We make toys and small consumer electronics, and our retailers want a beginner's camera drone for the gift season.
We need a small ducted quadcopter that films to a phone and can bump into a wall without harm.

1. Volume: 100,000 a year.
2. Factory cost: 24 US dollars with battery, without handset.
3. Size: it ships ready to fly in our gift-box tray, 250 x 215 x 55 mm inside.
4. Mass: under 200 g with battery.
5. Power: a rechargeable 3.7 V supply, about 30 W in hover, and 12 minutes (0.2 h) of flight in still air.
6. Guarding: walls, furniture and hands must not reach the blades from the side.
7. Pictures: the nose camera is aimed from the handset, from level to straight down, in 3 seconds or less. Children will twist it by hand, and that must not break it. A second camera looks at the ground to hold position.
8. Battery: changed without tools and impossible to fit upside down. It charges from a standard USB Type-C cable (receptacle 8.94 x 3.26 mm), in the drone or out of it.
9. Landing: nothing breaks in a flat drop of 0.5 m onto a wooden floor.
10. Lights: one under each rotor, visible from below.
11. Safety: there must be a way to stop the rotors that does not depend on the flight software.
12. Repair: a parent can change a propeller with a small screwdriver and can tell which kind goes where.
13. Links: our 2.4 GHz handset, and WiFi video to the phone.

We have a toolroom, moulding, stamping, die-casting, painting and printing shops, board assembly, ultrasonic welding and packing lines. Regional suppliers bring us motors, cells, cameras, wire, springs, foam, bearings and fasteners.

**Design reasoning**

**Twelve minutes from 30 watts**

The power figure sizes everything else. 30 W for 0.2 h is 6 Wh, or 1.62 Ah at 3.7 V. I take a 1.8 Ah pouch cell, 25 x 68 x 10 mm, which holds 6.66 Wh. At 15 C it gives 27 A. Hover draws 30 / 3.7 = 8.1 A, and four motors at 5 A draw 20 A.

I estimate the whole drone at about 177 g. I size for that and print it on the data sheet, where 155 g would be 12 % too light. Four 76 mm propellers sweep 0.0181 m², so the ideal hover power is 1.74 N x √(1.74 / (2 x 1.2 x 0.0181)) = 11 W, and motors and blades together must reach 37 %. With 60 mm propellers the ideal rises to 14 W and the demand to 46 %, which I don't expect from motors this small. With 90 mm propellers each ring and the pitch between rings both grow by 14 mm, and the drone becomes 219 mm long, too long for the tray. So it is 76 mm, with four blades.

I estimate 3.8 mN m at 11,400 rpm for each rotor in hover. That is 0.0038 x 1,194 = 4.5 W at the shaft, 18 W for four. A size 1403 brushless outrunner of 6,500 rpm a volt gives 4 mN m continuously and 7 at peak. Full throttle should lift 1.8 times the weight, which takes 3.8 x 1.8 = 6.8 mN m. That leaves 5 % in hover and under 3 % at full throttle, too little to trust to estimates: torque and winding heat must be measured before release, and a shortfall calls for a larger motor. Its two small ball bearings carry under 1 N of thrust.

**Rings that also have to land**

Folding arms would need four hinges and leads that flex, and a guard ring doesn't fold away. The tray has room for fixed rings, and the cost aim settles it: rings, webs, spokes, motor cups and battery deck are one ABS moulding. Separate rings would add tools, screws and alignment. Polycarbonate would be tougher but dearer, so I keep it for the feet.

The rotors stand 133 mm apart across the body and 97 mm along it; the extra width makes room for the cell. Each ring runs from z 19 to z 32 mm above the ground, and the blades turn between 23.4 and 29.5 mm, so the ring covers them from the side. Its bore flares upward from 40 to 46.6 mm radius, and its outside flares with it, so the tool opens straight up and down. Three spokes arch down from each ring to the motor's cup, and a foot under each cup makes a 133 x 97 mm stance. Legs on the narrow body would tip over sooner.

The spokes are channels, 4.8 mm wide outside and 2.8 inside, open to the ground. In the one that points to the body, the lamp's leads lie at the root and the motor's three 0.9 mm leads under them. Those three need 2.7 mm side by side, and ribs 2.55 mm apart pinch them in place.

Feet so far out bend the wings. A spar under each web is therefore screwed to the floor of the belly cover, which ties left to right. I estimate 0.52 mm of give per newton at a foot, still to be tested. The belly's four screw wells reach down to z 2.4 and act as bumpers, touching at 2.4 / 0.52 = 4.6 N a foot.

**A camera that children will twist**

The camera sits in a drum between two cheeks at the nose. A cheek is 8.3 mm wide and the smallest gearmotor that suits is 21 mm long, so a motor on the tilt axis won't fit. I lay it across the body behind the camera and bring the motion forward through two gear stages in the left cheek, 12:24 and 12:28, or 4.67:1. A stabilised two-axis mount would break the cost aim.

The head weighs about 6 g. Even 10 mm off balance it asks 0.6 mN m, and a foam pad that stops it rattling adds about 2.5. The drive gives 15 mN m continuously and 40 at stall. It turns at 45 degrees a second, so the full 90 degrees take 2 s.

A twisting hand would strip the teeth. The last gear therefore grips a hexagon on the trunnion with two sprung leaves and clicks round at about 60 mN m. The gears are acetal and nylon, which run dry. The trunnion seats are split at the body's seam, so head, gears and motor drop in from above and the canopy closes the bearings. The camera's lead leaves through the hollow right trunnion, where tilting only twists it.

**One pack, one way in**

A hatch in the belly would cut the floor that ties the wings, so the pack slides in at the tail. A moulded latch drops into the deck. It is 1.4 mm thick, 12 mm from root to barb, and lifts 0.8 mm there: 1.5 x 1.4 x 0.8 / 12² = 1.2 % strain, which ABS takes repeatedly. A rib on the lid keeps the pack from going in upside down. Walls in the canopy centre its nose before a 30 A two-blade plug meets it. The charger and its USB socket sit in the pack's tail, so it charges in or out of the drone.

The flight board hangs under the deck, with slots in the belly below it. The power button holds the motors' commutation chips in reset, whatever the controller does. The WiFi module lies in the belly and serves both cameras. ABS walls let both radios through.

At 100,000 a year every plastic piece is injection moulded, with walls of mostly 1 to 1.2 mm and draft on the ribs. Motors, gearmotor, cameras, video module, cell and connectors are bought.

**Building and mending it**

Motors go into the frame first, then lamp boards, leads and feet. The camera head, middle gear and gearmotor follow from above, then canopy and top panel. The flight board is screwed up from below and takes the plugs of rotor motors, lamps and tilt motor. The nose camera and video module leads have slack loops, so the belly cover can be held aside while it is connected. Propellers come next and the pack last. Two screws free a propeller. A moulded dot marks the anticlockwise ones and the belly beside their rings, because either kind fits either motor.

**Against the list**

- Volume: served by moulding and bought parts; line capacity is to be tested.
- Cost: not costed; parts, moulding and assembly must be priced against the 24 dollars before tooling. The one-piece frame, ABS, a single tilt axis and thread-forming screws serve it.
- Size: met, 227 x 191 x 50 mm in a tray of 250 x 215 x 55.
- Mass: met by estimate, 177 g against 200. The data sheet keeps that figure until samples are weighed.
- Power and flight time: to be tested. 6.66 Wh / 30 W is 13.3 minutes to empty, and 12 if a tenth stays in the cell.
- Guarding: met from the side. That a bump does no harm isn't shown: the rings' stress, and their give toward the blade tips, have to be worked out at flying speed. The rings are open above and below, so a finger can still get in there. Grilles would keep it out, but the motors' continuous 4 mN m carry only 177 x 4 / 3.8 = 186 g in hover, and the flight time has nothing to spare. Box and manual warn of the open blades, and on the first samples I will have a dummy finger held into them at full throttle; if they cut it, they must be made blunter or softer.
- Camera: range and 2 s travel met. Twisting is to be tested: with slippery parts the clutch may let go at 42 mN m, barely above the motor's 40, and past either end a hand bears on the stop, where the clutch can't help. Its 2.6 mm lug and the ribs it meets, 1.6 and 1 mm thick, still need sizing for a child's twist. Position hold with the belly camera is to be tested.
- Battery: met. A thumb frees the latch. Upside down, pack and rib need 13 + 1.2 = 14.2 mm, and deck and rails leave 13.2. The USB mouth is 9.5 x 3.8 mm, round a receptacle of 8.94 x 3.26. Charging is slow, at least 1.8 Ah / 0.5 A = 3.6 h.
- Drop: to be tested. It brings 0.177 x 9.81 x 0.5 = 0.87 J, and the feet absorb only about a fortieth of that before the bumpers touch. The spoke ends are then near 19 MPa by estimate. Bumpers that ended at z 4.8 mm would let them reach 37 MPa, close to what ABS bears. Whether the wells and shells bear nearly the whole 0.87 J is part of the test.
- Lights: met, by a lamp board in each of the four translucent feet.
- Safety stop: met within reach, by the button under the drone. Missed in flight, where the handset's stop still goes through the controller. The receiver needs its own line to the chips' reset, worked by the handset's stop key without the controller. Still to be worked out is which receiver can read that key by itself; it may be a dearer one.
- Propeller change: met, by two M1.4 cross-recess screws and the matching dots.
- Radio links: to be tested.

One more trade-off: the blade tips clear the flared bore by about 4 mm. The rings guard well but add little thrust.

The model that follows doesn't have the receiver's stop line yet. I won't release it for tooling until that is in.

design.py (build123d, millimetres) builds the pieces and their assembly, and ends with product, the parts list, where each made piece names the folder of its shop programs. Its other words: bodies: what moves as one, the first standing still; joins: how the copies of a body hold; joints: a tree, each at 0 in the pose drawn; after: joints that move first; holds_by: the pair that keeps a setting, or hand, or load; stops: copies that meet at the end of a range; couples: gears, screws, belts and cables; followers: pushed along until they touch; cables: drawn only; order: each copy with the way it comes from, and how far; show: about six seconds of the product at work; comes_out: pulls right out; bends: pressed aside as the other moves; limbs: a latch, tab or flap that bends as part of its piece; yearly: how many are made in a year; spec: the ratings, loads, sizes and flows of such a product; turn: leaves its place by turning; drives: what moves each axis; tools: tool points with their payload; balances: it walks, flies, swims or balances. Part 1 of 3:

FILE: design.py
"""Ring-guarded camera quadcopter. The nose points to -y, +x is the drone's left side, the feet stand on z = 0."""
from functools import cache
from math import acos, asin, atan, cos, degrees, hypot, pi, radians, sin, tan

from build123d import *


# Mouldings and screws
WALL, THICK_WALL = 1, 1.2
RIB = 0.9  # at its tip
DRAFT = 0.6
SHUT_OFF = 3  # lean of faces where one mould half shuts on the other
TAP_D, TAP_L, SHORT_TAP_L = 1.7, 6, 5  # thread-forming screws; the short ones hold the panel and the video module
PILOT, CLEAR, HEAD_ROOM, BOSS, LEAD_IN = 1.35, 1.9, 3.6, 3.6, 0.3
PLAY = 0.1  # a side, where a piece drops into a moulded seat

# Rotors: side (+1 left), end (+1 rear), spin (+1 anticlockwise from above), angle of the first blade
ROTOR_X, ROTOR_Y = 66.5, 48.5
ROTORS = {"front left": (1, -1, -1, 8), "front right": (-1, -1, 1, 33), "rear right": (-1, 1, -1, 19), "rear left": (1, 1, 1, -8)}

# Rings, as (radius, height) from the throat up to the lip
RING_LOW, RING_TOP, LIP_R = 19, 32, 47.1
RING_BORE = [(40, RING_LOW), (40.9, 24), (43.9, 29.2), (46.6, RING_TOP)]
RING_SKIN = [(41.1, RING_LOW), (42, 23.7), (44.8, 28.6), (LIP_R, RING_TOP - WALL)]
WEB_END = 56  # where the web ends at the body, beside the rear rings
CROWN = [(17, 3, 20, 2.5), (32, 2.2, 12.5, 1.7), (47, 1.2, 6.5, 0.9), (62, 0.3, 2.4, 0.2)]  # ridge on the web: x, y, half width, height

# Spokes and motor cups; angles are those of the front left ring
CUP_LOW, CUP_TOP, CUP_R, CUP_BORE = 7.5, 15.3, 9.6, 8.55
MOTOR_Z, CUP_FLOOR = 12.5, 1.2
LEAD_ANGLE, SPOKES = 139, 3
SPOKE_W, SPOKE_H, SPOKE_BLEND, SPOKE_EDGE_R, CHANNEL_W = 4.8, 3.1, 7, 1.1, 2.8
SPOKE_ARCH = [(9.2, CUP_LOW + 0.1), (24, 14.8), (40.6, RING_LOW + 0.1)]  # underside: radius, height
EYELET, EYELET_D, EYELET_Z = (38.4, -3.9), 3.6, (18.3, 21.3)  # at the rim, beside the two outer spokes
RIM_SCREW_D, RIM_SCREW_L, RIM_PILOT = 1.4, 3, 1.1  # a bright screw in each eyelet
LEAD_RUN = 63  # from the rotor's axis to the body's wall
MOTOR_LEAD, LAMP_LEAD = 0.9, 0.5  # over the insulation: AWG 24 in FEP, and AWG 32
PINCH_RS, PINCH_GAP = (15, 32), 2.55  # ribs in the channel that grip the motor's three leads
PLUG_WINDOW_R, PLUG_WINDOW = 5.8, (3, 7.2)  # in the cup's floor; the motor's plug passes it
LEAD_GATE = (17, 25, 5.8, 12.4)  # x and y of the notch in the body's wall before each motor's socket

# Body: rows of y, half width at the seam, half width at the top
SEAM, TOP, KEEL, BELLY = 29.5, 47, RING_LOW, 11
NOSE, TAIL = -74.5, 66.4
HULL = [(NOSE - 2, 22.6, 21.8), (-39, 22.6, 21.8), (-33, 21.4, 18.9), (TAIL + 6, 18.1, 15)]
TOP_EDGE_R = 1.6
CHEEK_FLAT, CHEEK_CHAMFER = 18.8, 4.2  # where the cheek's chamfer begins, and its depth at the side
BROW = [(-26, 47.6), (-50, 45.5), (-67.5, 42.2), (-72, 39.4), (-73.9, 34.6)]  # side view of the cheek above the seam
CHIN = [(-73.9, 23.2), (-72, KEEL)]  # and below it
RECESS_X, RECESS_Y = 14.3, -47.5
RAMP = [(-38, 47.1), (RECESS_Y, 44.5)]  # slope down to the recess
BULKHEAD = -38.2  # between the nose and the board's room
DECK = SEAM - WALL  # underside of the battery deck
SEAM_GAP = 0.2
PINHOLE, PINHOLE_D = (12, -41.5), 1.1
CANOPY_SCREWS = [(s * x, y) for x, y in ((17.3, -27), (16.2, 38)) for s in (1, -1)]
NOSE_SCREWS, NOSE_SEAT, NOSE_BOSS = [(17.7, -70.9), (-17.7, -70.9)], 24, 3.4  # hold the tilt drive's split seats shut
CANOPY_PINS, PIN_D = [(17, 5), (-17, 5)], 1.8
BELLY_SCREWS = [(s * x, y) for x, y in ((12.5, -30.5), (9, 56)) for s in (1, -1)]
BUMPER_Z = 2.4  # their wells reach down so far: in a hard landing they meet the ground at 4.6 N a foot, before wings and spokes yield
BELLY_TAPER, BELLY_FRONT, BELLY_REAR = 3, -36.5, 62
FIN_Y, FIN_X, FIN_FOOT = 31, 59.5, 46  # the belly's fins under the webs: half length, reach at the rim and at the floor
SPAR_X, SPAR_T, SPAR_SEAT = 38, 1.1, 12.6  # a spar under each web is screwed to the belly's floor, which ties the two wings together
SPAR_SCREWS = [(SPAR_X, 0), (-SPAR_X, 0)]
DECK_RIB_YS, DECK_RIB_LOW = (-20.5, 0), 24.6  # across the body, between deck and flight board
CABLE_WINDOW_AT, CABLE_WINDOW = (-12.2, -35), (7, 3.6)  # through the deck; the plugs of camera and tilt motor pass it
CAMERA_LEAD, LEAD_GRIP = 1.2, (2.6, 1.05)  # a slot beside that window grips the nose camera's lead
DECK_WINDOWS, DECK_WINDOW = [(0, 27), (0, 45)], (17.4, 15)  # save weight, clear of the warm bridges
VENT_W, VENT_PITCH, LOUVRE_TOP = 1.3, 3, 17  # the belly's cooling slots
VENT_ROWS = [(-29, 8, 13), (20, 6, 18)]  # in the floor, under the video module and behind the bridges: first y, number, length
END_LOUVRES, FIN_LOUVRES = 4, (-10, -5, 5, 10)  # in the front and rear walls; in the rear rotors' wash, as angles from the spoke
HAND_DOT, HAND_DOT_AT = (1.6, 0.3), (33, 14)  # under the anticlockwise propellers, and on the belly beside their rings

# Top panel
PANEL_Y, PANEL_W, PANEL_L, PANEL_R = 2, 27.6, 67, 4.2
PANEL_LOW, PANEL_TOP, PANEL_BEVEL = 46.4, 49.3, 1.5
PANEL_RIBS = [(4, 21.5), (7.3, 21.5), (10.5, 21.5)]  # x and rear end
PANEL_RIB_FRONT, PANEL_RIB_W, PANEL_RIB_H = -28.3, 0.7, 0.35
PANEL_SCREWS, PANEL_SEAT, PANEL_DISH = [(8.9, 27.5), (-8.9, 27.5)], 48, 5.4
ROOF_WINDOWS, ROOF_WINDOW = [(0, PANEL_Y - 17), (0, PANEL_Y + 17)], (13, 26)  # in the canopy under the panel; they save weight
PANEL_PEGS, PEG_D = [(x, -25) for x, _ in PANEL_SCREWS], 2

# Motor 1403, from its mounting face
BELL_R, BELL_LOW, BELL_TOP, PROP_SEAT = 8.75, 3.2, 10.3, 11.9
BASE_R, BASE_H, TUBE_R, TUBE_H = 8.4, 2.2, 2.6, 8.4
STATOR_R, STATOR_LOW, STACK, TEETH, MAGNETS = 7, 4.4, 3, 9, 12
MAGNET_R, YOKE_R = 7.2, 8.2
SHAFT_D, SHAFT_TOP = 1.5, 16
BEARING_D, BEARING_H, BEARING_ZS = 4, 2, (0.9, 6.4)  # 681X
MOUNT_R, MOUNT_M, MOUNT_L = 4.5, 1.6, 3  # three M1.6 on a 9 mm circle
MOUNT_HOLES = [(MOUNT_R * cos(radians(a)), MOUNT_R * sin(radians(a))) for a in (60, 180, 300)]  # the leads leave toward +x
PROP_SCREW_R, PROP_SCREW_ANGLE, PROP_M, PROP_SCREW_L = 3.4, -45, 1.4, 5  # two M1.4, between the blades
PROP_HOLES = [(s * PROP_SCREW_R * cos(radians(PROP_SCREW_ANGLE)), s * PROP_SCREW_R * sin(radians(PROP_SCREW_ANGLE))) for s in (1, -1)]

# Propeller, from its seat. Rows: radius, y and z of the leading edge, y and z of the trailing edge, thickness
BLADES, HUB_R, HUB_H, BLADE_EDGE, CAMBER = 4, 3.5, 4, 0.6, 0.04
SPIGOT_D, SPIGOT_L = 4.4, 1.6  # lengthens the bore on the shaft, which centres the hub
BLADE = [(2.6, 1.9, 2.9, -1.9, 1.3, 1.8), (5.4, 2.4, 3.3, -2.4, 1, 1.7), (9, 5, 4.3, -4.4, 0.2, 1.3), (14.5, 6.8, 4.7, -6.4, -0.7, 1.1), (22, 6.8, 4.8, -6.3, -0.1, 1),
         (29.5, 5.6, 4.5, -5.4, 0.9, 0.9), (35.2, 4, 4.2, -4.2, 1.8, 0.8), (37.9, 1.6, 3.7, -2.6, 2.5, 0.75)]
CAP_R, CAP_H, CAP_LEG, CAP_SEAT, SCALLOP, ROOT_W = 5, 1.4, 3.7, 2.6, 2.2, 4.9  # the screws sit low, in two scallops
DIMPLE_R, DIMPLE_D, DIMPLE_DEPTH = 3.2, 1.3, 0.5  # in the cap's top, between the scallops

# Feet and lamps
FOOT = [(9.1, CUP_LOW), (8.4, 3.8), (7.2, 1), (4.8, 0)]  # radius, height
FOOT_SPIGOT, FOOT_SEAT = 2.8, 3.4  # one screw from below holds foot and lamp board
LAMP_Z, LAMP_R, LAMP_T = 4.6, 6.6, 0.8

# Camera head, from its tilt axis
TILT_Y, TILT_RANGE = -61.5, 90
DRUM_X, DRUM_R, DRUM_CORNER = 13.5, 10.9, 8.4
BARREL_R, BARREL_FACE, BARREL_CHAMFER = 9.1, -15.5, 1
LENS_RING_R, LENS_RING_BORE, LENS_RING_H, WINDOW_R, WINDOW_H = 6.3, 5.25, 1, 4.15, 1
WINDOW_DOME, WINDOW_CLEAR = 0.4, 3.3  # out to that radius its back is hollowed to the dome's own curve, so that it is no lens
WINDOW_FLAT = 0.4  # room for the gate's scar
DRUM_VENTS, DRUM_VENT_PITCH, DRUM_VENT_W = 8, 2.9, 1.1
TRUNNION_D, HOLLOW_D, TRUNNION_PLAY, TRUNNION_BORE = 5, 6.6, 0.12, 2.8  # left and right
DRAG_PAD, DRAG_SQUEEZE, DRAG_X = (3, 6, 2), 0.5, -16.9  # presses the right trunnion into its seat: about 2.5 mN m of drag keep the head still
LUG_R, LUG_T, LUG_X, STOP_T = 6.8, 2.6, (-17.9, -15.9), 1.6  # end stop on the right trunnion
DRUM_SCREWS = [(9.3, -4), (-9.3, -4)]  # x, z
DRUM_PINS = [(9, 5.4), (-9, 5.4)]
LENS_D, LENS_L, SENSOR, SENSOR_H = 7, 3.6, 8.5, 3.4  # M7 camera module
JAW_W, JAW_GRIP, JAW_PLAY = 7, 2.2, 0.05  # two walls beside the module's square body set its roll
LENS_FRONT = BARREL_FACE + WINDOW_H + WALL

# Tilt drive in the left cheek
MODULE, PRESSURE_ANGLE, SHIFT, BACKLASH = 0.5, 20, 0.3, 0.07
PINION_TEETH, MIDDLE_TEETH, TILT_TEETH = 12, 24, 28
MIDDLE_Y = TILT_Y + MODULE * (PINION_TEETH + TILT_TEETH) / 2
GEARMOTOR_Y = MIDDLE_Y + MODULE * (PINION_TEETH + MIDDLE_TEETH) / 2
GEAR_X, TILT_FACE, GEAR_STEP, GEAR_FACE = 15.7, 2.4, 2.7, 1.6  # the slow stage has the wider teeth
GEAR_FLOAT, KEEPER_R = 0.4, 5.5  # the cheek's wall and its ribs keep the gears on their shafts
CLUTCH_FLATS, CLUTCH_CORNERS, CLUTCH_L = 4, 4.4, 3.1  # the left trunnion ends in a hexagon
LEAF_T, LEAF_GRIP, LEAF_SLIT, GEAR_RIM_R = 1.2, 0.04, 1, 5  # two leaves of the tilt gear grip it, and click round at about 60 mN m
AXLE_D, AXLE_L, AXLE_X = 1.5, 7.8, 13.95
GEARMOTOR_D, GEARMOTOR_L, GEARBOX_L, GEARMOTOR_NOSE = 6, 21, 9, 4
GEARMOTOR_X, OUTPUT_D, OUTPUT_FLAT, OUTPUT_L = 14.1, 2, 0.5, 5.9

# Boards
BOARD_T, BOARD_Z = 1, 24  # the flight board hangs under the deck with its parts down
BOARD_X, BOARD_FRONT, BOARD_REAR, TONGUE_X, TONGUE_FRONT = 15, -27, 52, 7.5, -35.5
EAR_X, EAR_Y = 17.8, 22.5  # the board is wider where it carries the rotors' sockets
BOARD_SCREWS = [(s * 12, y) for y in (-24, 49) for s in (1, -1)]
BUTTON_AT, BUTTON_D, BUTTON_COLLAR, BUTTON_GAP = (0, 46), 7, 1, 0.35  # the gap keeps the switch open whatever the shells' scatter
SWITCH_H, SWITCH_KNOB, SWITCH_TRAVEL = 1.8, 0.7, 0.15
BAROMETER_AT, FOAM = (-10.5, 40), (6, 6, 3)  # the belly holds the foam's dry face against the board, and the sensor presses it in by a third
BRIDGE_Y, MOTOR_SOCKET_X, MOTOR_SOCKET, MOTOR_PITCH = 9, 14.8, (5, 7.4, 1.8), 1.7  # keyed; its plug is pressed in from below, and the leads leave sideways
LAMP_SOCKET, LAMP_PLUG_H = (15.5, 19.4), 2.3
VIDEO_PLUG, TILT_PLUG, PLUG_H, ANTENNA_AT = (9.5, 23.2), (-10.5, 23.2), 6.3, (9.2, 44.3)
LAMP_WIRES = [(4.6, 1.7), (4.6, -1.7)]
VIDEO_Y, VIDEO_Z, VIDEO_SIZE, VIDEO_SCREWS = -12, 16.4, (24, 26), [(9.5, -2), (-9.5, -22)]
BELLY_CAMERA = (0, 10)

# Battery pack
PACK_X, PACK_FRONT, PACK_LOW, PACK_SEAM, PACK_TOP, PACK_WALL, PACK_PLAY = 14.2, -27, SEAM + 0.1, 36, 42.6, 1, 0.3
PACK_CAP_LOW, PACK_END, PACK_CAP_BEVEL = 25, 69.8, 1.1
GRIP_SLOT = (32, 40, 1.5)  # from z, to z, width
CELL, CELL_REAR, CELL_BOARD = (25, 68, 10), 51, 3.5
LATCH_W, LATCH_T, LATCH_ROOT, LATCH_BARB, LATCH_HOOK, LATCH_END, LATCH_LIFT = 10.4, 1.4, 52.5, 64.5, 0.9, 71, 6
LATCH_MARGIN, CAP_GAP = 0.45, 0.1  # behind the barb, and between cap and canopy
KEY_H, KEY_L = 1.2, 15  # rib on the lid: the pack won't go in upside down
GUIDE_PLAY, GUIDE_YS, GUIDE_FLARE, GUIDE_LOW = 0.15, (-15, -8), 1.4, 34  # two walls in the canopy centre the pack's nose 7 mm before it meets the plug
RAIL_PLAY, RAIL_YS, RAIL_RAMP = 0.1, (48, 51, 57, 65), 3  # the rails hold the pack down over its latch, and rise at the mouth
PLUG_W, PLUG_FRONT, PLUG_GAP, SOCKET_H, PRONG_X, PRONG = 10, -33, 0.5, 7, 2.5, (1, 5, 5)
FLANGE_W, FLANGE_T, CAGE_PLAY, CAGE_TOP = 14, 2, 0.04, PACK_SEAM + 1  # the plug's flange stands in a cage on the deck, which takes push and pull off the board
FUNNEL, FUNNEL_L = 0.6, 1.2  # at the mouths of the socket's slots
CHARGER_Y, CHARGER_Z, CHARGER_SIZE, CHARGER_PINS = 61.4, 33.7, (23, 14), [(9, 0), (-9, 0)]
CHARGER_WIRES, THERMISTOR_WIRES = [(4.4, -5.2), (9.8, -5.2)], [(-10, -5.6), (-10, -2.8)]  # plus and minus, well apart; signal and ground
CHARGE_LAMPS, LAMP_HOLE_D = [(8.6, 5.1), (-8.6, 5.1)], 1.6  # charging and full
PARTITION_X, PACK_VENTS, PACK_VENT_L = 10.4, 4, 10  # a wall and slots in the lid keep the charger's heat off the cell
FUSE, FUSE_X, THERMISTOR, THERMISTOR_X = (3.2, 1, 4.5), 9.4, (2, 4, 0.5), -8.5
USB_MOUTH, USB_Z, USB_SINK = (9.5, 3.8, 0.6), 36.4, 0.2  # round a USB Type-C receptacle, whose mouth may lie 0.45 behind the face

UP = (Align.CENTER, Align.CENTER, Align.MIN)
DOWN = (Align.CENTER, Align.CENTER, Align.MAX)
PACK_REAR = PACK_END - THICK_WALL
BOARD_FACE = BOARD_Z - BOARD_T
FOAM_Z = BOARD_FACE - FOAM[2]
DRAG_Z = SEAM + HOLLOW_D / 2 - DRAG_SQUEEZE


# ---------------------------------------------------------------- common shapes

def post(d, tip, root, draft=DRAFT):
    """A round boss or core, d across at the height tip and growing toward the height root."""
    plane = Plane((0, 0, tip), z_dir=(0, 0, root - tip))
    if not draft:
        return Solid.make_cylinder(d / 2, abs(root - tip), plane)
    return Solid.make_cone(d / 2, d / 2 + abs(root - tip) * tan(radians(draft)), abs(root - tip), plane)


def bore(d, mouth, floor):
    """A round hole with a lead-in at the height mouth."""
    depth, r = abs(floor - mouth), d / 2
    section = Face(Wire.make_polygon([(0, 0, 0), (r + LEAD_IN, 0, 0), (r, 0, LEAD_IN), (r, 0, depth), (0, 0, depth)]))
    return Plane((0, 0, mouth), z_dir=(0, 0, floor - mouth)) * Solid.revolve(section, 360, Axis.Z)


def deep_pilot(mouth, floor):
    """A screw's pilot that runs on upward with draft, so that a tall boss stays hollow."""
    end = mouth + TAP_L
    return bore(PILOT, mouth, end) + post(PILOT - 0.2, floor, end)


def rib(x0, x1, y0, y1, tip, root, draft=DRAFT, corner=0):
    """A rib or pocket with these sides at the height tip, growing toward the height root."""
    with BuildPart() as block:
        for z, grow in ((tip, 0), (root, abs(root - tip) * tan(radians(draft)))):
            with BuildSketch(Plane.XY.offset(z)), Locations(((x0 + x1) / 2, (y0 + y1) / 2)):
                if corner:
                    RectangleRounded(abs(x1 - x0) + 2 * grow, abs(y1 - y0) + 2 * grow, corner + grow)
                else:
                    Rectangle(abs(x1 - x0) + 2 * grow, abs(y1 - y0) + 2 * grow)
        loft(ruled=True)
    return block.part


def rod_x(d, x0, x1, y, z):
    """A cylinder across the body."""
    return Solid.make_cylinder(d / 2, abs(x1 - x0), Plane((x0, y, z), z_dir=(x1 - x0, 0, 0)))


def seat_x(d, x0, x1, y):
    """A seat across the body that the seam splits, with a lead-in on the edges of both halves."""
    wide = d / 2 + LEAD_IN
    with BuildPart() as room:
        with BuildSketch(Plane.YZ.offset(x0)), Locations((y, SEAM)):
            Circle(d / 2)
            Polygon(*[(s * u, s * v) for s in (1, -1) for u, v in ((wide / 2, -wide / 2), (wide, 0), (wide / 2, wide / 2))], align=None)
        extrude(amount=x1 - x0)
    return room.part


def camera_jaws():
    """Two walls that stand on z = 0, where the lens's front lies, and take the module's square body between them."""
    inner, top = SENSOR / 2 + JAW_PLAY, LENS_L + JAW_GRIP
    with BuildPart() as jaws:
        with BuildSketch(Plane.XZ):
            Polygon((inner - JAW_PLAY, 0), (inner + THICK_WALL + 0.15, 0), (inner + THICK_WALL + 0.05, top), (inner + LEAD_IN, top), (inner, top - 2 * LEAD_IN), align=None)
            mirror(about=Plane.YZ)
        extrude(amount=JAW_W, both=True)
        add(rib(-SENSOR, SENSOR, -JAW_W / 2, JAW_W / 2, top, 0), mode=Mode.INTERSECT)
    return jaws.solids()


def pedestal(x0, x1, y0, y1, tip, root):
    """A hollow post whose rim carries a foam pad."""
    return rib(x0, x1, y0, y1, tip, root, corner=0.8) - rib(x0 + WALL, x1 - WALL, y0 + WALL, y1 - WALL, tip, root, -DRAFT)


def polar(r, angle):
    return r * cos(radians(angle)), r * sin(radians(angle))


def half_width(y, column=1):
    """Of the body, at the seam (column 1) or at the top (column 2)."""
    a, b = next((a, b) for a, b in zip(HULL, HULL[1:]) if y <= b[0] or b is HULL[-1])
    return a[column] + (b[column] - a[column]) * (y - a[0]) / (b[0] - a[0])


def plan(z, front, rear, grow=0):
    """The body seen from above, between two values of y."""
    side = [(half_width(y) + grow, y) for y in (front, *(row[0] for row in HULL if front < row[0] < rear), rear)]
    with BuildSketch(Plane.XY.offset(z)) as outline:
        Polygon(*side, *[(-x, y) for x, y in reversed(side)], align=None)
    return outline.sketch


def plan_prism(tip, root, front, rear, grow=0, draft=DRAFT):
    """The plan at the height tip, growing toward the height root."""
    more = abs(root - tip) * tan(radians(draft))
    with BuildPart() as prism:
        loft([plan(tip, front, rear, grow), plan(root, front - more, rear + more, grow + more)], ruled=True)
    return prism.part


def ring_place(side, end):
    """The middle of a ring, with +x along the spoke that carries the leads."""
    x, y = polar(1, LEAD_ANGLE)
    return Location(Plane((side * ROTOR_X, end * ROTOR_Y, 0), x_dir=(side * x, -end * y, 0), z_dir=(0, 0, 1)))


RINGS = [ring_place(side, end) for side, end, _, _ in ROTORS.values()]
EYELETS = [Rot(0, 0, 360 * k / SPOKES) * Pos(*EYELET) for k in range(1, SPOKES)]


# ---------------------------------------------------------------- the body's skin

def hull_section(plane, low, foot, shoulder, inset=0):
    """Across the body: slightly bowed sides under a flat top with round edges."""
    foot, shoulder, top = foot - inset, shoulder - inset, TOP - inset
    waist = ((foot + shoulder) / 2 + 0.18 * (foot - shoulder), (SEAM + top) / 2)
    with BuildSketch(plane) as section:
        with BuildLine():
            for s in (1, -1):
                ThreePointArc((s * foot, SEAM), (s * waist[0], waist[1]), (s * shoulder, top))
            Line((shoulder, top), (-shoulder, top))
            lean = (SEAM - low) * tan(radians(DRAFT))
            if low < SEAM:
                Polyline((foot, SEAM), (foot - lean, low), (lean - foot, low), (-foot, SEAM))
            else:
                Line((foot, SEAM), (-foot, SEAM))
        make_face()
        fillet(section.vertices().group_by(Axis.Y)[-1], TOP_EDGE_R - inset)
    return section.sketch


def cheek_side(x, back, inset, upper):
    """Side view of the nose above or below the seam, drawn in by back for the chamfer."""
    with BuildSketch(Plane.YZ.offset(x)) as side:
        with BuildLine():
            tip = (NOSE + 0.9 * back + inset, SEAM)
            if upper:
                a, b, c, d, e = [(y + (0.9 * back + inset) * k, z - (back + inset) * m) for (y, z), k, m in zip(BROW, (0, 0.1, 0.35, 0.8, 1), (1, 1, 1, 0.7, 0.2))]
                ThreePointArc(a, b, c)
                ThreePointArc(c, d, e)
                Polyline(e, tip, (tip[0], SEAM - 1), (TAIL + 8, SEAM - 1), (TAIL + 8, a[1]), a)
            else:
                a, b = [(y + (0.9 * back + inset) * k, z + (0.8 * back + inset) * m) for (y, z), k, m in zip(CHIN, (1, 0.7), (0.5, 1))]
                Polyline(tip, a, b, (BULKHEAD + 2, KEEL + inset), (BULKHEAD + 2, SEAM + 1), (tip[0], SEAM + 1), close=True)
        make_face()
    return side.sketch


def nose(inset, upper):
    """The side view drawn across the body, and chamfered toward both sides."""
    over = 1.2
    flat = CHEEK_FLAT - inset / 2
    edge = flat + over * (HULL[0][1] - CHEEK_FLAT)
    with BuildPart() as solid:
        loft([cheek_side(x, back, inset, upper) for x, back in ((-edge, over * CHEEK_CHAMFER), (-flat, 0), (flat, 0), (edge, over * CHEEK_CHAMFER))], ruled=True)
    return solid.part


def recess(root, inset=0):
    """The camera's room between the cheeks; it opens from the seam toward the height root."""
    return rib(-RECESS_X - inset, RECESS_X + inset, NOSE - 5, RECESS_Y + inset, SEAM, root, corner=1 + inset)


def panel_outline(z, grow=0):
    with BuildSketch(Plane.XY.offset(z)) as outline, Locations((0, PANEL_Y)):
        RectangleRounded(PANEL_W + 2 * grow, PANEL_L + 2 * grow, PANEL_R + grow)
    return outline.sketch


def tail_plane(gap=0):
    """The tail's face, which leans forward."""
    return Plane((0, TAIL + gap, SEAM), x_dir=(1, 0, 0), z_dir=(0, *polar(1, SHUT_OFF)))


@cache
def upper_body(inset=0):
    """The canopy as one solid; with an inset, the room inside it."""
    with BuildPart() as body:
        loft([hull_section(Plane.XZ.offset(-y), SEAM, foot, shoulder, inset) for y, foot, shoulder in HULL], ruled=True)
        add(nose(inset, True), mode=Mode.INTERSECT)
        add(recess(TOP + 1, inset), mode=Mode.SUBTRACT)
        with BuildSketch(Plane.YZ):
            (y0, z0), (y1, z1) = RAMP
            Polygon((y0, z0 - inset), (y1 - 2, z1 - inset - 2 * (z0 - z1) / (y0 - y1)), (y1 - 2, TOP + 1), (y0, TOP + 1), align=None)
        extrude(amount=RECESS_X + inset, both=True, mode=Mode.SUBTRACT)
        loft([panel_outline(PANEL_LOW - inset, 0.15 + inset), panel_outline(TOP + 0.4 - inset, 0.9 + inset)], mode=Mode.SUBTRACT)
        split(bisect_by=tail_plane(), keep=Keep.BOTTOM)
    return body.part


@cache
def nose_tub(inset=0):
    """The cheeks and the drive's room below the seam; with an inset, the room inside."""
    with BuildPart() as tub:
        add(plan_prism(KEEL, SEAM, NOSE - 1, BULKHEAD + (0.5 if not inset else 0), -0.1 - inset))
        add(nose(inset, False), mode=Mode.INTERSECT)
        add(recess(KEEL - 1, inset), mode=Mode.SUBTRACT)
    return tub.part


# ---------------------------------------------------------------- frame

def turned(line, top):
    """A solid of revolution inside a curve of (radius, height), carried straight up to top."""
    with BuildPart() as solid:
        with BuildSketch(Plane.XZ):
            with BuildLine():
                Spline(*line)
                Polyline(line[-1], (line[-1][0], top), (0, top), (0, line[0][1]), line[0])
            make_face()
        revolve(axis=Axis.Z)
    return solid.part


def dish(low, high):
    """The spokes' arch turned round the rotor's axis, between two heights over their underside."""
    lower, upper = ([(r, z + lift) for r, z in SPOKE_ARCH] for lift in (low, high))
    with BuildPart() as solid:
        with BuildSketch(Plane.XZ):
            with BuildLine():
                ThreePointArc(*lower)
                ThreePointArc(*upper)
                Line(lower[0], upper[0])
                Line(lower[-1], upper[-1])
            make_face()
        revolve(axis=Axis.Z)
    return solid.part.rotate(Axis.Z, 180 / SPOKES)


def spoke_star(z, grow):
    with BuildSketch(Plane.XY.offset(z)) as star:
        Circle(CUP_R - 0.3 + grow)
        with PolarLocations(0, SPOKES):
            Rectangle(LIP_R, SPOKE_W + 2 * grow, align=(Align.MIN, Align.CENTER))
        fillet(star.vertices().filter_by(lambda v: v.X ** 2 + v.Y ** 2 < (CUP_R + 1) ** 2), SPOKE_BLEND - grow)
    return star.sketch


@cache
def motor_mount():
    """A motor's cup on its three arched spokes, which are channels open to the ground."""
    spoke_top = RING_LOW + SPOKE_H + 1
    with BuildPart() as mount:
        loft([spoke_star(CUP_LOW, 0.16), spoke_star(spoke_top, 0)], ruled=True)
        add(dish(0, SPOKE_H), mode=Mode.INTERSECT)
        add(post(2 * CUP_R, CUP_TOP, CUP_LOW))
        backs = mount.faces().filter_by(GeomType.REVOLUTION).filter_by(lambda face: face.normal_at().Z > 0)
        fillet(backs.edges().filter_by(lambda edge: CUP_R + 0.3 < hypot((edge @ 0.5).X, (edge @ 0.5).Y) < RING_BORE[0][0]), SPOKE_EDGE_R)
        with Locations(*EYELETS):
            half = EYELET_D / 2
            add(rib(-half, RING_BORE[0][0] + 0.5 - EYELET[0], -half, half + 0.1, *EYELET_Z, 0, half - 0.3))
            add(post(RIM_PILOT, *EYELET_Z, 0), mode=Mode.SUBTRACT)
        with BuildPart(mode=Mode.SUBTRACT):
            with PolarLocations(0, SPOKES):
                add(rib(CUP_R + 1, RING_BORE[0][0] - 0.5, -CHANNEL_W / 2, CHANNEL_W / 2, spoke_top, CUP_LOW - 2, 0.5))
            with Locations(*[(r, s * (PINCH_GAP + CHANNEL_W) / 2) for r in PINCH_RS for s in (1, -1)]):
                add(post(CHANNEL_W, CUP_LOW - 2, spoke_top, 0), mode=Mode.SUBTRACT)
            add(dish(-1, SPOKE_H - WALL), mode=Mode.INTERSECT)
        add(post(2 * CUP_BORE, MOTOR_Z, CUP_TOP), mode=Mode.SUBTRACT)
        add(bore(2 * CUP_BORE, CUP_TOP, CUP_TOP - 0.5), mode=Mode.SUBTRACT)
        add(post(2 * CUP_BORE, CUP_LOW + FOOT_SPIGOT + 0.1, CUP_LOW, 0), mode=Mode.SUBTRACT)  # the foot's seat
        add(post(2 * CUP_BORE - 0.3, MOTOR_Z - CUP_FLOOR, CUP_LOW), mode=Mode.SUBTRACT)
        add(rib(CUP_BORE - 1, CUP_R + 2, -CHANNEL_W / 2, CHANNEL_W / 2, CUP_LOW + 2.3, CUP_LOW - 1, SHUT_OFF), mode=Mode.SUBTRACT)  # leads to the spoke
        add(rib(-CUP_BORE - 0.3, THICK_WALL - CUP_BORE, PLAY - CHANNEL_W / 2, CHANNEL_W / 2 - PLAY, CUP_LOW + 0.3, MOTOR_Z - CUP_FLOOR))  # key for the foot
        add(post(BOSS, LAMP_Z + LAMP_T, MOTOR_Z - CUP_FLOOR))
        add(bore(PILOT, LAMP_Z + LAMP_T, MOTOR_Z - CUP_FLOOR - 0.4), mode=Mode.SUBTRACT)
        add(post(BEARING_D - 1, MOTOR_Z - 0.4, MOTOR_Z, SHUT_OFF), mode=Mode.SUBTRACT)  # clears the shaft's end
        with BuildSketch(Plane.XY.offset(MOTOR_Z)):
            with Locations(*MOUNT_HOLES):
                Circle(CLEAR / 2)
            with Locations((PLUG_WINDOW_R, 0)):
                RectangleRounded(*PLUG_WINDOW, 0.8)
        extrude(amount=-CUP_FLOOR, mode=Mode.SUBTRACT)
    return mount.part


def crown(drop):
    """The ridge that runs from the body out along the web."""
    with BuildPart() as ridge:
        for x, y, half, high in CROWN:
            with BuildSketch(Plane.YZ.offset(x)):
                with BuildLine():
                    foot, peak, flat = RING_TOP - drop - 0.25, RING_TOP - drop + high, half / 12
                    for s in (1, -1):
                        ThreePointArc((y + s * half, foot), (y + s * (half + flat) / 2, foot + 0.36 * (peak - foot)), (y + s * flat, peak - high / 14))
                    ThreePointArc((y + flat, peak - high / 14), (y, peak), (y - flat, peak - high / 14))
                    Line((y + half, foot), (y - half, foot))
                make_face()
        loft()
    return ridge.part


@cache
def canopy_well():
    """The room that the canopy takes between the webs."""
    return plan_prism(SEAM, TOP, NOSE - 30, TAIL + 40, SEAM_GAP, SHUT_OFF)


@cache
def spar():
    """From the body's wall to a boss that reaches down to the belly's floor; a cross rib ties that boss to both rings."""
    wall, tip, low = half_width(0), SPAR_SEAT + WALL, SPAR_SEAT + WALL + 1.6
    with BuildPart() as beam:
        add(rib(wall - 1.5, SPAR_X, -SPAR_T / 2, SPAR_T / 2, low, TOP, 0.5))
        split(bisect_by=Plane((wall + 0.5, 0, KEEL), z_dir=(KEEL - low, 0, SPAR_X - wall - BOSS - 0.5)))
        add(rib(SPAR_X - RIB / 2, SPAR_X + RIB / 2, -ROTOR_Y / 2, ROTOR_Y / 2, KEEL + 6, TOP, 0.5))
        with Locations(Pos(SPAR_X, 0) * Rot(0, 0, 180)):
            add(post(BOSS, tip, TOP, 0.5))
            add(deep_pilot(tip, tip + 2 * TAP_L), mode=Mode.SUBTRACT)
    return beam.part


@cache
def wing():
    """The two left rings, the web between them and their motor mounts."""
    centres = [(ROTOR_X, -ROTOR_Y), (ROTOR_X, ROTOR_Y)]
    places = [ring_place(1, -1), ring_place(1, 1)]
    root = half_width(WEB_END) - 0.6
    coaming = plan_prism(DECK, TOP, HULL[1][0] + 1, WEB_END - 0.3, SEAM_GAP + WALL)  # from the deck up to the web
    ribs = [place * rib(RING_BORE[0][0] + 0.6, LEAD_RUN + 1, s * (CHANNEL_W / 2 + 0.1), s * (CHANNEL_W / 2 + 0.1 + RIB), KEEL, TOP, 0.5)
            for place in places for s in (1, -1)]  # under the web, with the leads between them
    ribs.append(spar())
    with BuildPart() as left:
        with BuildSketch(Plane.XY.offset(RING_TOP)):
            Polygon((root, -ROTOR_Y), (ROTOR_X, -ROTOR_Y), (ROTOR_X, WEB_END), (root, WEB_END), align=None)
            with Locations(*centres):
                Circle(LIP_R - 0.2, mode=Mode.SUBTRACT)
        extrude(amount=-WALL)
        add(crown(0))
        with BuildPart(mode=Mode.SUBTRACT):
            add(crown(WALL))
            add([coaming, *ribs], mode=Mode.SUBTRACT)
        with BuildPart():
            add(coaming.split(Plane.YZ.offset(root + 0.1)))
            add(ribs)
            split(bisect_by=Plane.XY.offset(RING_TOP - WALL / 2), keep=Keep.BOTTOM)
        with Locations(*centres):
            add(turned(RING_SKIN, RING_TOP))
            add(turned(RING_BORE, TOP), mode=Mode.SUBTRACT)
        add(canopy_well(), mode=Mode.SUBTRACT)
        with Locations(*places):
            add(motor_mount())
    return left.part


def drive_seats(root):
    """Ribs that carry the tilt drive, from the seam to the height root: the same in frame and canopy."""
    front, rear, outer = RECESS_Y + 0.5, BULKHEAD + 0.4, GEAR_X + GEAR_STEP + GEAR_FACE + GEAR_FLOAT
    return [rib(RECESS_X + 0.1, RECESS_X + 0.1 + WALL, front - 1, rear, SEAM, root),
            *(rib(x, x + WALL, front, rear, SEAM, root) for x in (GEARMOTOR_X - GEARBOX_L + 2, GEARMOTOR_X - GEARMOTOR_L + 4)),
            rib(RECESS_X + 0.5, GEAR_X - 0.15, MIDDLE_Y - 1.8, MIDDLE_Y + 1.8, SEAM, root),
            rib(outer, HULL[0][1] - 0.6, MIDDLE_Y - 1.8, MIDDLE_Y + 1.8, SEAM, root),
            rib(outer + 0.1, HULL[0][1] - 0.6, GEARMOTOR_Y - WALL / 2, GEARMOTOR_Y + WALL / 2, SEAM, root),
            rib(GEAR_X + TILT_FACE + 0.25, HULL[0][1] - 0.6, TILT_Y - KEEPER_R - WALL / 2, TILT_Y - KEEPER_R + WALL / 2, SEAM, root)]


def wall_seats():
    """The trunnions and the middle gear's axle pass through the walls of the recess."""
    return [seat_x(TRUNNION_D + TRUNNION_PLAY, RECESS_X - 2, RECESS_X + 2, TILT_Y),
            seat_x(HOLLOW_D + TRUNNION_PLAY, -2 - RECESS_X, 2 - RECESS_X, TILT_Y),
            seat_x(AXLE_D + PLAY, RECESS_X - 2, RECESS_X + 2, MIDDLE_Y)]


def drive_room():
    """What the trunnions, the axle and the gearmotor take out of those seats."""
    half, box = GEARMOTOR_D / 2 + PLAY, GEARMOTOR_X - GEARBOX_L
    return [*wall_seats(),
            seat_x(AXLE_D + PLAY, RECESS_X + 3, AXLE_X + AXLE_L + PLAY, MIDDLE_Y),
            seat_x(GEARMOTOR_NOSE + PLAY, GEARMOTOR_X, GEAR_X, GEARMOTOR_Y),
            seat_x(2 * half, GEARMOTOR_X - GEARMOTOR_L, box, GEARMOTOR_Y),
            seat_x(2 * half, box, GEARMOTOR_X, GEARMOTOR_Y),
            rib(box, GEARMOTOR_X, GEARMOTOR_Y - half, GEARMOTOR_Y + half, SEAM - half, SEAM + half, 0)]


def plug_room():
    """The battery plug's way up through the deck and its cage; it closes on the flange at the height of the blades."""
    flange, stem = FLANGE_W / 2 + 2 * PLAY, PLUG_W / 2 + 2 * PLAY
    return [rib(-flange, flange, PLUG_FRONT - CAGE_PLAY, PLUG_FRONT + FLANGE_T + CAGE_PLAY, CAGE_TOP, DECK),
            rib(-stem, stem, PLUG_FRONT + 1, PACK_FRONT - PLUG_GAP + 0.2, CAGE_TOP, DECK)]


@cache
def make_frame():
    lug_in, lug_out, cage = LUG_X[1] + 1, LUG_X[0], FLANGE_W / 2 + 2 * PLAY + WALL
    with BuildPart() as frame:
        add(plan_prism(KEEL, SEAM, BULKHEAD, TAIL - 0.1, -0.1))
        add(nose_tub())
        add(wing())
        add(wing().mirror(Plane.YZ))
        with BuildPart(mode=Mode.SUBTRACT):  # the drive's room
            add(nose_tub(WALL))
            add(drive_seats(KEEL), mode=Mode.SUBTRACT)
            stop = GEARMOTOR_X - GEARMOTOR_L - 0.15
            add(rib(stop - RIB, stop, RECESS_Y + 0.5, BULKHEAD + 0.4, SEAM - 1.5, KEEL), mode=Mode.SUBTRACT)
            add(rib(lug_out, lug_in, TILT_Y - 0.1 - STOP_T, TILT_Y - 0.1, SEAM - HOLLOW_D / 2 - 0.8, KEEL), mode=Mode.SUBTRACT)  # stop at level
            for x, y in NOSE_SCREWS:  # round the screws' wells
                add(rib(x * (RECESS_X + 0.5) / abs(x), 1.3 * x, NOSE, y + HEAD_ROOM / 2 + RIB, NOSE_SEAT + WALL + 0.6, KEEL), mode=Mode.SUBTRACT)
        add(drive_room(), mode=Mode.SUBTRACT)
        with Locations(*NOSE_SCREWS):
            add(post(HEAD_ROOM, NOSE_SEAT, KEEL), mode=Mode.SUBTRACT)
            add(post(CLEAR, NOSE_SEAT, NOSE_SEAT + WALL, 0), mode=Mode.SUBTRACT)
            add(post(NOSE_BOSS + 0.15, NOSE_SEAT + WALL, NOSE_SEAT + WALL + 0.6, 15), mode=Mode.SUBTRACT)  # centres the canopy's boss
        with BuildPart(mode=Mode.SUBTRACT):  # the board's room
            add(plan_prism(DECK, KEEL, BULKHEAD + 1.2, TAIL - 1.2, -1.2))
            for y in DECK_RIB_YS:
                add(rib(-HULL[0][1], HULL[0][1], y - RIB / 2, y + RIB / 2, DECK_RIB_LOW, SEAM), mode=Mode.SUBTRACT)
            for s in (1, -1):  # under the plug's cage
                add(rib(s * (cage - RIB + 0.2), s * (cage + 0.2), BULKHEAD, DECK_RIB_YS[0], DECK_RIB_LOW + 0.2, SEAM), mode=Mode.SUBTRACT)
        with Locations(*RINGS):  # the leads' way through ring and body
            add(rib(RING_BORE[0][0] - 1.5, RING_SKIN[1][0] + 0.5, -CHANNEL_W / 2, CHANNEL_W / 2, KEEL + SPOKE_H - WALL - 0.1, KEEL - 1), mode=Mode.SUBTRACT)
        x0, x1, y0, y1 = LEAD_GATE
        add([rib(side * x0, side * x1, end * y0, end * y1, BOARD_FACE, KEEL - 1) for side, end, _, _ in ROTORS.values()], mode=Mode.SUBTRACT)
        for places, tip in ((BOARD_SCREWS, BOARD_Z), (BELLY_SCREWS, KEEL + WALL)):
            with Locations(*places):
                add(post(BOSS, tip, DECK))
                add(bore(PILOT, tip, tip + TAP_L), mode=Mode.SUBTRACT)
        with Locations(*CANOPY_PINS):
            add(post(PIN_D - 0.1, SEAM + 2, SEAM, 1.5))
        add(rib(-cage, cage, PLUG_FRONT - CAGE_PLAY - THICK_WALL, PACK_FRONT - PLUG_GAP - 0.1, CAGE_TOP, SEAM, corner=0.5))
        for s in (1, -1):  # the cage's buttresses
            add(rib(s * (cage - RIB - 0.6), s * (cage - 0.6), BULKHEAD + 0.5, PLUG_FRONT - 0.5, PACK_SEAM, SEAM))
        add(plug_room(), mode=Mode.SUBTRACT)
        with BuildSketch(Plane.XY.offset(SEAM)):
            with Locations(*CANOPY_SCREWS):
                Circle(CLEAR / 2)
            with Locations(CABLE_WINDOW_AT):
                RectangleRounded(*CABLE_WINDOW, 1)
            with Locations((CABLE_WINDOW_AT[0] - CABLE_WINDOW[0] / 2, CABLE_WINDOW_AT[1])):
                SlotOverall(2 * LEAD_GRIP[0], LEAD_GRIP[1])
            with Locations(*DECK_WINDOWS):
                RectangleRounded(*DECK_WINDOW, 2)
            with Locations((0, PACK_FRONT - 1)):  # the plug's blades come up here
                Rectangle(2 * PRONG_X + PRONG[0] + 1, PRONG[1] + 1, align=(Align.CENTER, Align.MIN))
            with Locations((0, LATCH_BARB + LATCH_MARGIN)):
                Rectangle(LATCH_W + 1, 4, align=(Align.CENTER, Align.MAX))  # the battery's latch drops in here
        extrude(amount=-WALL, mode=Mode.SUBTRACT)
    return frame.part


# ---------------------------------------------------------------- canopy, panel and belly

def pack_guide(side):
    """A wall beside the pack's nose; its rear end flares."""
    with BuildPart() as wall:
        for z in (GUIDE_LOW, TOP):
            grow = (z - GUIDE_LOW) * tan(radians(DRAFT))
            x = PACK_X + GUIDE_PLAY + (PACK_SEAM - GUIDE_LOW) * tan(radians(DRAFT))
            line = [(x, PACK_FRONT), (x, GUIDE_YS[0]), (x + GUIDE_FLARE, GUIDE_YS[1] + grow)]
            with BuildSketch(Plane.XY.offset(z)):
                Polygon(*[(side * (u - grow), v) for u, v in line], *[(side * (u + WALL + grow), v) for u, v in reversed(line)], align=None)
        loft(ruled=True)
    return wall.part


def pack_rail(x):
    """A rail over the pack."""
    free, low = PACK_TOP + PACK_PLAY, PACK_TOP + RAIL_PLAY
    with BuildPart() as rail:
        with BuildSketch(Plane.YZ.offset(x)):
            Polygon((PANEL_PEGS[0][1], TOP), (PANEL_PEGS[0][1], free), *zip(RAIL_YS, (free, low, low, low + RAIL_RAMP)), (RAIL_YS[-1], TOP), align=None)
        extrude(amount=RIB, both=True)
        add(rib(x - RIB / 2, x + RIB / 2, NOSE, TAIL, low, TOP), mode=Mode.INTERSECT)
    return rail.part


@cache
def make_canopy():
    guide = PACK_TOP + PACK_PLAY
    with BuildPart() as canopy:
        add(upper_body())
        with BuildPart(mode=Mode.SUBTRACT):
            add(upper_body(WALL))
            add(drive_seats(TOP), mode=Mode.SUBTRACT)
            add(rib(LUG_X[0], LUG_X[1] + 1, TILT_Y + LUG_R - 0.2 - WALL, TILT_Y + LUG_R - 0.2, SEAM + LUG_T + 0.1, TOP), mode=Mode.SUBTRACT)  # stop at straight down
            for x, y in CANOPY_SCREWS + CANOPY_PINS:  # bosses, which also guide the battery
                inner = PACK_X + PACK_PLAY + 0.2
                add(rib(inner * x / abs(x), 1.4 * x, y - BOSS / 2, y + BOSS / 2, SEAM, TOP, corner=1.2), mode=Mode.SUBTRACT)
            add([pack_guide(1), pack_guide(-1), *(pack_rail(x) for x, _ in PANEL_SCREWS)], mode=Mode.SUBTRACT)
            for x, y in NOSE_SCREWS:
                add(rib(x * (RECESS_X - 1) / abs(x), x * (1 + NOSE_BOSS / 2 / abs(x)), NOSE - 1, y + NOSE_BOSS / 2 + 0.05, SEAM, TOP, corner=1.2), mode=Mode.SUBTRACT)
            with Locations((0, TILT_Y)), GridLocations(0, (DRAG_PAD[1] - WALL) / 2, 1, 3):  # ribs behind the drag pad
                add(rib(DRAG_X - DRAG_PAD[0] / 2, -RECESS_X - 0.3, -WALL / 2, WALL / 2, DRAG_Z + DRAG_PAD[2], TOP), mode=Mode.SUBTRACT)
            with Locations(*PANEL_SCREWS, *PANEL_PEGS):
                add(post(BOSS + 0.2, guide, TOP), mode=Mode.SUBTRACT)
        add(drive_room(), mode=Mode.SUBTRACT)
        with Locations(*NOSE_SCREWS):
            add(post(NOSE_BOSS - 0.1, NOSE_SEAT + WALL, SEAM, 0.5))
            add(deep_pilot(NOSE_SEAT + WALL, NOSE_SEAT + 2 * TAP_L), mode=Mode.SUBTRACT)
        with BuildSketch(Plane.XY.offset(PANEL_LOW)), Locations(*ROOF_WINDOWS):
            RectangleRounded(*ROOF_WINDOW, 2)
        extrude(amount=-WALL, mode=Mode.SUBTRACT)
        with Locations((0, PANEL_Y), *PANEL_SCREWS):  # pads under the panel, for the gate and the screws
            add(post(BOSS, TOP, PANEL_LOW, 10))
        for places, d, mouth, floor in ((CANOPY_SCREWS, PILOT, SEAM, SEAM + TAP_L), (CANOPY_PINS, PIN_D + 0.15, SEAM, SEAM + 3), (PANEL_SCREWS, PILOT, TOP, guide),
                                        (PANEL_PEGS, PEG_D, PANEL_LOW, guide), ([PINHOLE], PINHOLE_D, TOP + 1, guide)):
            with Locations(*places):
                add(bore(d, mouth, floor), mode=Mode.SUBTRACT)
    return canopy.part


@cache
def make_top_panel():
    with BuildPart() as panel:
        loft([panel_outline(PANEL_LOW), panel_outline(TOP + 0.5, -0.1), panel_outline(PANEL_TOP, -PANEL_BEVEL)], ruled=True)
        loft([panel_outline(PANEL_LOW, -THICK_WALL), panel_outline(PANEL_TOP - WALL, -PANEL_BEVEL - 0.7)], mode=Mode.SUBTRACT)
        for x, rear in PANEL_RIBS:
            for s in (1, -1):
                add(rib(s * x - PANEL_RIB_W / 2, s * x + PANEL_RIB_W / 2, PANEL_RIB_FRONT, rear, PANEL_TOP + PANEL_RIB_H, PANEL_TOP, 45, 0.3))
        with Locations(*PANEL_SCREWS):
            add(post(HEAD_ROOM + 1.8, TOP, PANEL_TOP - 0.5))
            add(post(HEAD_ROOM, PANEL_SEAT, PANEL_TOP), mode=Mode.SUBTRACT)
            add(post(PANEL_DISH - 0.6, PANEL_TOP - 0.3, PANEL_TOP, 45), mode=Mode.SUBTRACT)
            add(post(CLEAR, TOP, PANEL_SEAT, 0), mode=Mode.SUBTRACT)
        with Locations(*PANEL_PEGS):
            add(post(PEG_D - 0.2, PANEL_LOW - 2.4, PANEL_TOP - 0.5, 0))
            add(post(PEG_D - 0.2 - 2 * LEAD_IN, PANEL_LOW - 2.4 - LEAD_IN, PANEL_LOW - 2.4, 45))
    return panel.part


def belly_outline(z, inset):
    """The body's plan with a fin under each web; the fins follow the rings' throats."""
    down = (KEEL - z) / (KEEL - BELLY)
    back = BELLY_TAPER * down + 1.07 * inset
    r, y, x = RING_BORE[0][0] + 0.2 + back, FIN_Y - 1.5 * down - inset, FIN_X + (FIN_FOOT - FIN_X) * down - 2 * inset
    front, rear = BULKHEAD + (BELLY_FRONT - BULKHEAD) * down + inset, TAIL - 0.1 + (BELLY_REAR - TAIL) * down - 1.15 * inset
    angles = (180 - degrees(asin((ROTOR_Y - y) / r)), 130, degrees(acos((x - ROTOR_X) / r)))
    throat = [Vector(ROTOR_X, -ROTOR_Y) + Vector(polar(r, a)) for a in angles]
    with BuildSketch(Plane.XY.offset(z)) as outline:
        with BuildLine():
            Polyline((0, front), *[(half_width(v) - 0.1 - back, v) for v in (front, -y)], throat[0])
            for end in (1, -1):
                ThreePointArc(*[(p.X, end * p.Y) for p in throat])
            Line(throat[2], (throat[2].X, -throat[2].Y))
            Polyline((throat[0].X, y), *[(half_width(v) - 0.1 - back, v) for v in (y, rear)], (0, rear))
            mirror(about=Plane.YZ)
        make_face()
    return outline.sketch


@cache
def belly_body(inset=0):
    """The belly cover as one solid; with an inset, the room inside it."""
    with BuildPart() as body:
        loft([belly_outline(KEEL, inset), belly_outline(BELLY + inset, inset)], ruled=True)
    return body.part


def louvres():
    """Cooling slots that run from the floor up the belly's leaning walls."""
    xs, half = [VENT_PITCH * (k - (END_LOUVRES - 1) / 2) for k in range(END_LOUVRES)], VENT_W / 2
    ends = [rib(x - half, x + half, y0, y1, LOUVRE_TOP, BELLY - 1, 1) for x in xs for y0, y1 in ((BULKHEAD - 1, BELLY_FRONT + 2.5), (BELLY_REAR - 2.5, TAIL + 1))]
    throat = rib(RING_BORE[0][0] - 1, RING_BORE[0][0] + BELLY_TAPER + 2.5, -half, half, LOUVRE_TOP, BELLY - 1, 1)
    return ends + [ring_place(side, 1) * Rot(0, 0, angle) * throat for side in (1, -1) for angle in FIN_LOUVRES]

@cache
def make_belly_cover():
    floor = BELLY + WALL
    with BuildPart() as cover:
        add(belly_body())
        add(belly_body(WALL), mode=Mode.SUBTRACT)
        with Locations(*BELLY_SCREWS):
            add(post(HEAD_ROOM + 2.4, BUMPER_Z, floor - 0.5))
        for places, seat, rim in ((BELLY_SCREWS, KEEL, 0.7), (SPAR_SCREWS, SPAR_SEAT, 1.3)):  # screw wells, whose rims take the frame's bosses
            with Locations(*places):
                add(post(HEAD_ROOM + 2.3, seat + WALL + rim, floor - 0.5))
                add(post(HEAD_ROOM, seat, BUMPER_Z), mode=Mode.SUBTRACT)
                add(bore(BOSS + 0.2, seat + WALL + rim, seat + WALL), mode=Mode.SUBTRACT)
                add(post(CLEAR, seat, seat + WALL, 0), mode=Mode.SUBTRACT)
        with Locations(*VIDEO_SCREWS):
            add(post(BOSS, VIDEO_Z, floor))
            add(bore(PILOT, VIDEO_Z, floor - 0.1), mode=Mode.SUBTRACT)
        with Locations(BELLY_CAMERA):
            add(post(LENS_D + 2.3, floor + 2.8, floor))
            add([Pos(0, 0, floor) * jaw for jaw in camera_jaws()])
            add(bore(LENS_D + 2 * PLAY, floor + 2.8, floor), mode=Mode.SUBTRACT)
            add(post(LENS_D - 3, floor, BELLY, 35), mode=Mode.SUBTRACT)
        with Locations(BUTTON_AT):
            add(post(BUTTON_D + 2.3, floor + BUTTON_COLLAR, floor))
            add(bore(BUTTON_D + 0.3, floor + BUTTON_COLLAR, BELLY), mode=Mode.SUBTRACT)
        with Locations(BAROMETER_AT):
            add(pedestal(-FOAM[0] / 2, FOAM[0] / 2, -FOAM[1] / 2, FOAM[1] / 2, FOAM_Z, floor))
        with Locations(*[(side * HAND_DOT_AT[0], end * HAND_DOT_AT[1]) for side, end, spin, _ in ROTORS.values() if spin > 0]):
            add(post(HAND_DOT[0], BELLY - HAND_DOT[1], BELLY, 30))
        with BuildSketch(Plane.XY.offset(BELLY)):
            for first, number, length in VENT_ROWS:
                with Locations(*[(0, first + VENT_PITCH * k) for k in range(number)]):
                    SlotOverall(length, VENT_W)
        extrude(amount=WALL, mode=Mode.SUBTRACT)
        add(louvres(), mode=Mode.SUBTRACT)
    return cover.part


@cache
def make_power_button():
    flange, knob = BELLY + WALL + BUTTON_COLLAR, BOARD_FACE - SWITCH_H - SWITCH_KNOB - BUTTON_GAP
    with BuildPart() as button:
        add(post(BUTTON_D, BELLY, flange, 0))
        chamfer(button.edges().group_by(Axis.Z)[0], 0.4)
        add(post(BUTTON_D + 2.2, flange, flange + 1, 0))
        add(post(BUTTON_D - 2, BELLY + 1.2, flange + 1), mode=Mode.SUBTRACT)
        add(post(2.2, knob, BELLY + 1.2))
    return button.part


# ---------------------------------------------------------------- rotors

def blade_line(row, spin):
    """Leading edge, middle and trailing edge of a blade's camber line."""
    lead, trail = Vector(spin * row[1], row[2]), Vector(spin * row[3], row[4])
    return lead, (lead + trail) / 2 + Vector(0, CAMBER * (lead - trail).length), trail


def blade_section(row, spin):
    (lead, middle, trail), r, thick = blade_line(row, spin), row[0], row[5]
    edge, bulge = Vector(0, BLADE_EDGE / 2), Vector(0, thick / 2)
    with BuildSketch(Plane.YZ.offset(r)) as section:
        with BuildLine():
            ThreePointArc(lead + edge, middle + bulge, trail + edge)
            Line(trail + edge, trail - edge)
            ThreePointArc(trail - edge, middle - bulge, lead - edge)
            Line(lead - edge, lead + edge)
        make_face()
    return section.sketch


@cache
def propeller(spin):
    """The cap's legs stand in two notches of the hub and turn it."""
    with BuildPart() as blade:
        loft([blade_section(row, spin) for row in BLADE])
    with BuildPart() as whole:
        Cylinder(HUB_R, HUB_H, align=UP, rotation=(0, 0, PROP_SCREW_ANGLE))
        with PolarLocations(0, BLADES):
            add(blade.part)
        add(post(SPIGOT_D, -SPIGOT_L, 0, 0))
        if spin > 0:
            row = BLADE[3]
            middle = blade_line(row, spin)[1]
            with PolarLocations(0, 2), Locations((row[0], middle.X, middle.Y)):
                add(post(HAND_DOT[0] - 0.4, -row[5] / 2 - 2 * HAND_DOT[1], -0.1, 10))
        with Locations(*PROP_HOLES):
            add(post(CAP_LEG + 2 * PLAY, -SPIGOT_L, HUB_H + CAP_H, 0), mode=Mode.SUBTRACT)
        add(bore(SHAFT_D + 0.04, -SPIGOT_L, HUB_H), mode=Mode.SUBTRACT)
    return whole.part


def make_propeller_ccw():
    return propeller(1)


def make_propeller_cw():
    return propeller(-1)


@cache
def make_hub_cap():
    """Clamps the propeller: a plate on two legs that take the screws, with a skirt in the other two gaps between the blades."""
    with BuildPart() as cap:
        with BuildSketch(Plane.XY.offset(HUB_H)):
            Circle(CAP_R)
            Circle(SHAFT_D / 2 + 0.15, mode=Mode.SUBTRACT)
        extrude(amount=CAP_H)
        with BuildSketch(Plane.XY.offset(HUB_H)):
            with Locations(*[(s * (ROOT_W + CAP_R) / 2, s * (ROOT_W + CAP_R) / 2) for s in (1, -1)]):
                Rectangle(CAP_R, CAP_R)
            Circle(HUB_R + 0.15, mode=Mode.SUBTRACT)
            Circle(CAP_R, mode=Mode.INTERSECT)
        extrude(amount=0.4 - HUB_H)
        with BuildSketch(Plane.XY.offset(HUB_H)):
            with Locations(*PROP_HOLES):
                Circle(CAP_LEG / 2)
                Circle(PROP_M / 2 + 0.05, mode=Mode.SUBTRACT)
            Circle(CAP_R, mode=Mode.INTERSECT)
        extrude(amount=0.2 - HUB_H)  # short of the bell, so that the screws draw the plate onto the hub
        add(scallops(), mode=Mode.SUBTRACT)
        with PolarLocations(DIMPLE_R, 2, PROP_SCREW_ANGLE + 90):
            add(post(DIMPLE_D, HUB_H + CAP_H - DIMPLE_DEPTH, HUB_H + CAP_H, 10), mode=Mode.SUBTRACT)
    return cap.part


def scallops():
    """Room for the heads of the cap's screws, open to the rim."""
    with BuildPart() as room:
        with BuildSketch(Plane.XY.offset(CAP_SEAT)), PolarLocations(PROP_SCREW_R + 1, 2, PROP_SCREW_ANGLE):
            SlotCenterToCenter(2, SCALLOP)
        extrude(amount=HUB_H + CAP_H)
    return room.part


def make_motor_base():
    with BuildPart() as base:
        with BuildSketch():
            Circle(BASE_R)
            with PolarLocations(BASE_R, 3):
                RectangleRounded(9.6, 4.4, 1, mode=Mode.SUBTRACT)
            with Locations(*MOUNT_HOLES):
                Circle(MOUNT_M / 2, mode=Mode.SUBTRACT)
        extrude(amount=BASE_H)
        Cylinder(TUBE_R, TUBE_H, align=UP)
        Cylinder(BEARING_D / 2 - 0.3, TUBE_H, align=UP, mode=Mode.SUBTRACT)
        for low, high in ((0, BEARING_ZS[0] + BEARING_H), (BEARING_ZS[1], TUBE_H)):
            add(post(BEARING_D, low, high, 0), mode=Mode.SUBTRACT)
    return base.part


def make_motor_stator():
    with BuildPart() as stator:
        with BuildSketch(Plane.XY.offset(STATOR_LOW)):
            Circle(STATOR_R)
            Circle(STATOR_R - 0.6, mode=Mode.SUBTRACT)
            with PolarLocations(STATOR_R, TEETH, 180 / TEETH):
                Rectangle(2, 1.1, mode=Mode.SUBTRACT)
            with PolarLocations(STATOR_R - 2.3, TEETH):
                Rectangle(4, 1.1)
            Circle(TUBE_R + 0.7)
            Circle(TUBE_R, mode=Mode.SUBTRACT)
        extrude(amount=STACK)
    return stator.part


def make_motor_windings():
    with BuildPart() as coil:
        for r, w in ((3.5, 2.1), (6.1, 3.5)):
            with BuildSketch(Plane.YZ.offset(r)), Locations((0, STATOR_LOW + STACK / 2)):
                RectangleRounded(w, STACK + 2, 0.9)
        loft()
        with Locations((0, 0, STATOR_LOW)):
            Box(2 * STATOR_R, 1.1, STACK, align=UP, mode=Mode.SUBTRACT)
    with BuildPart() as windings:
        add(post(8.4, STATOR_LOW - 1.2, STATOR_LOW - 0.5, 0))  # the wires from coil to coil
        add(post(6.6, STATOR_LOW - 1.2, STATOR_LOW - 0.5, 0), mode=Mode.SUBTRACT)
        with PolarLocations(0, TEETH):
            add(coil.part)
    return windings.part


def make_motor_bearing():
    with BuildPart() as bearing:
        Cylinder(BEARING_D / 2, BEARING_H, align=UP)
        Hole(SHAFT_D / 2 + 0.015)
    return bearing.part


def make_motor_shaft():
    with BuildPart() as shaft:
        Cylinder(SHAFT_D / 2, SHAFT_TOP, align=UP)
        chamfer(shaft.edges().group_by(Axis.Z)[-1], 0.3)
        add(post(2.6, BEARING_ZS[0] - 0.35, BEARING_ZS[0] - 0.05, 0))  # retaining clip
    return shaft.part


def make_motor_bell():
    with BuildPart() as bell:
        add(post(2 * YOKE_R, BELL_TOP - 1.1, BELL_TOP, 0))
        with BuildSketch(Plane.XY.offset(BELL_TOP)), PolarLocations(6.4, 6, 30):
            RectangleRounded(2.2, 4.2, 0.8)
        extrude(amount=-1.1, mode=Mode.SUBTRACT)
        add(post(2 * CAP_R, BELL_TOP - 1.1, PROP_SEAT, 0))
        add(bore(SPIGOT_D + 0.3, PROP_SEAT, PROP_SEAT - SPIGOT_L - 0.4), mode=Mode.SUBTRACT)
        add(post(2.4, TUBE_H + 0.05, BELL_TOP, 0))
        Hole(SHAFT_D / 2)
        with Locations(*PROP_HOLES):
            Hole(PROP_M / 2)
    return bell.part


def make_motor_can():
    with BuildPart() as can:
        add(post(2 * BELL_R, BELL_LOW, BELL_TOP, 0))
        chamfer(can.edges().group_by(Axis.Z)[-1], 0.3)
        Hole(YOKE_R)
    return can.part
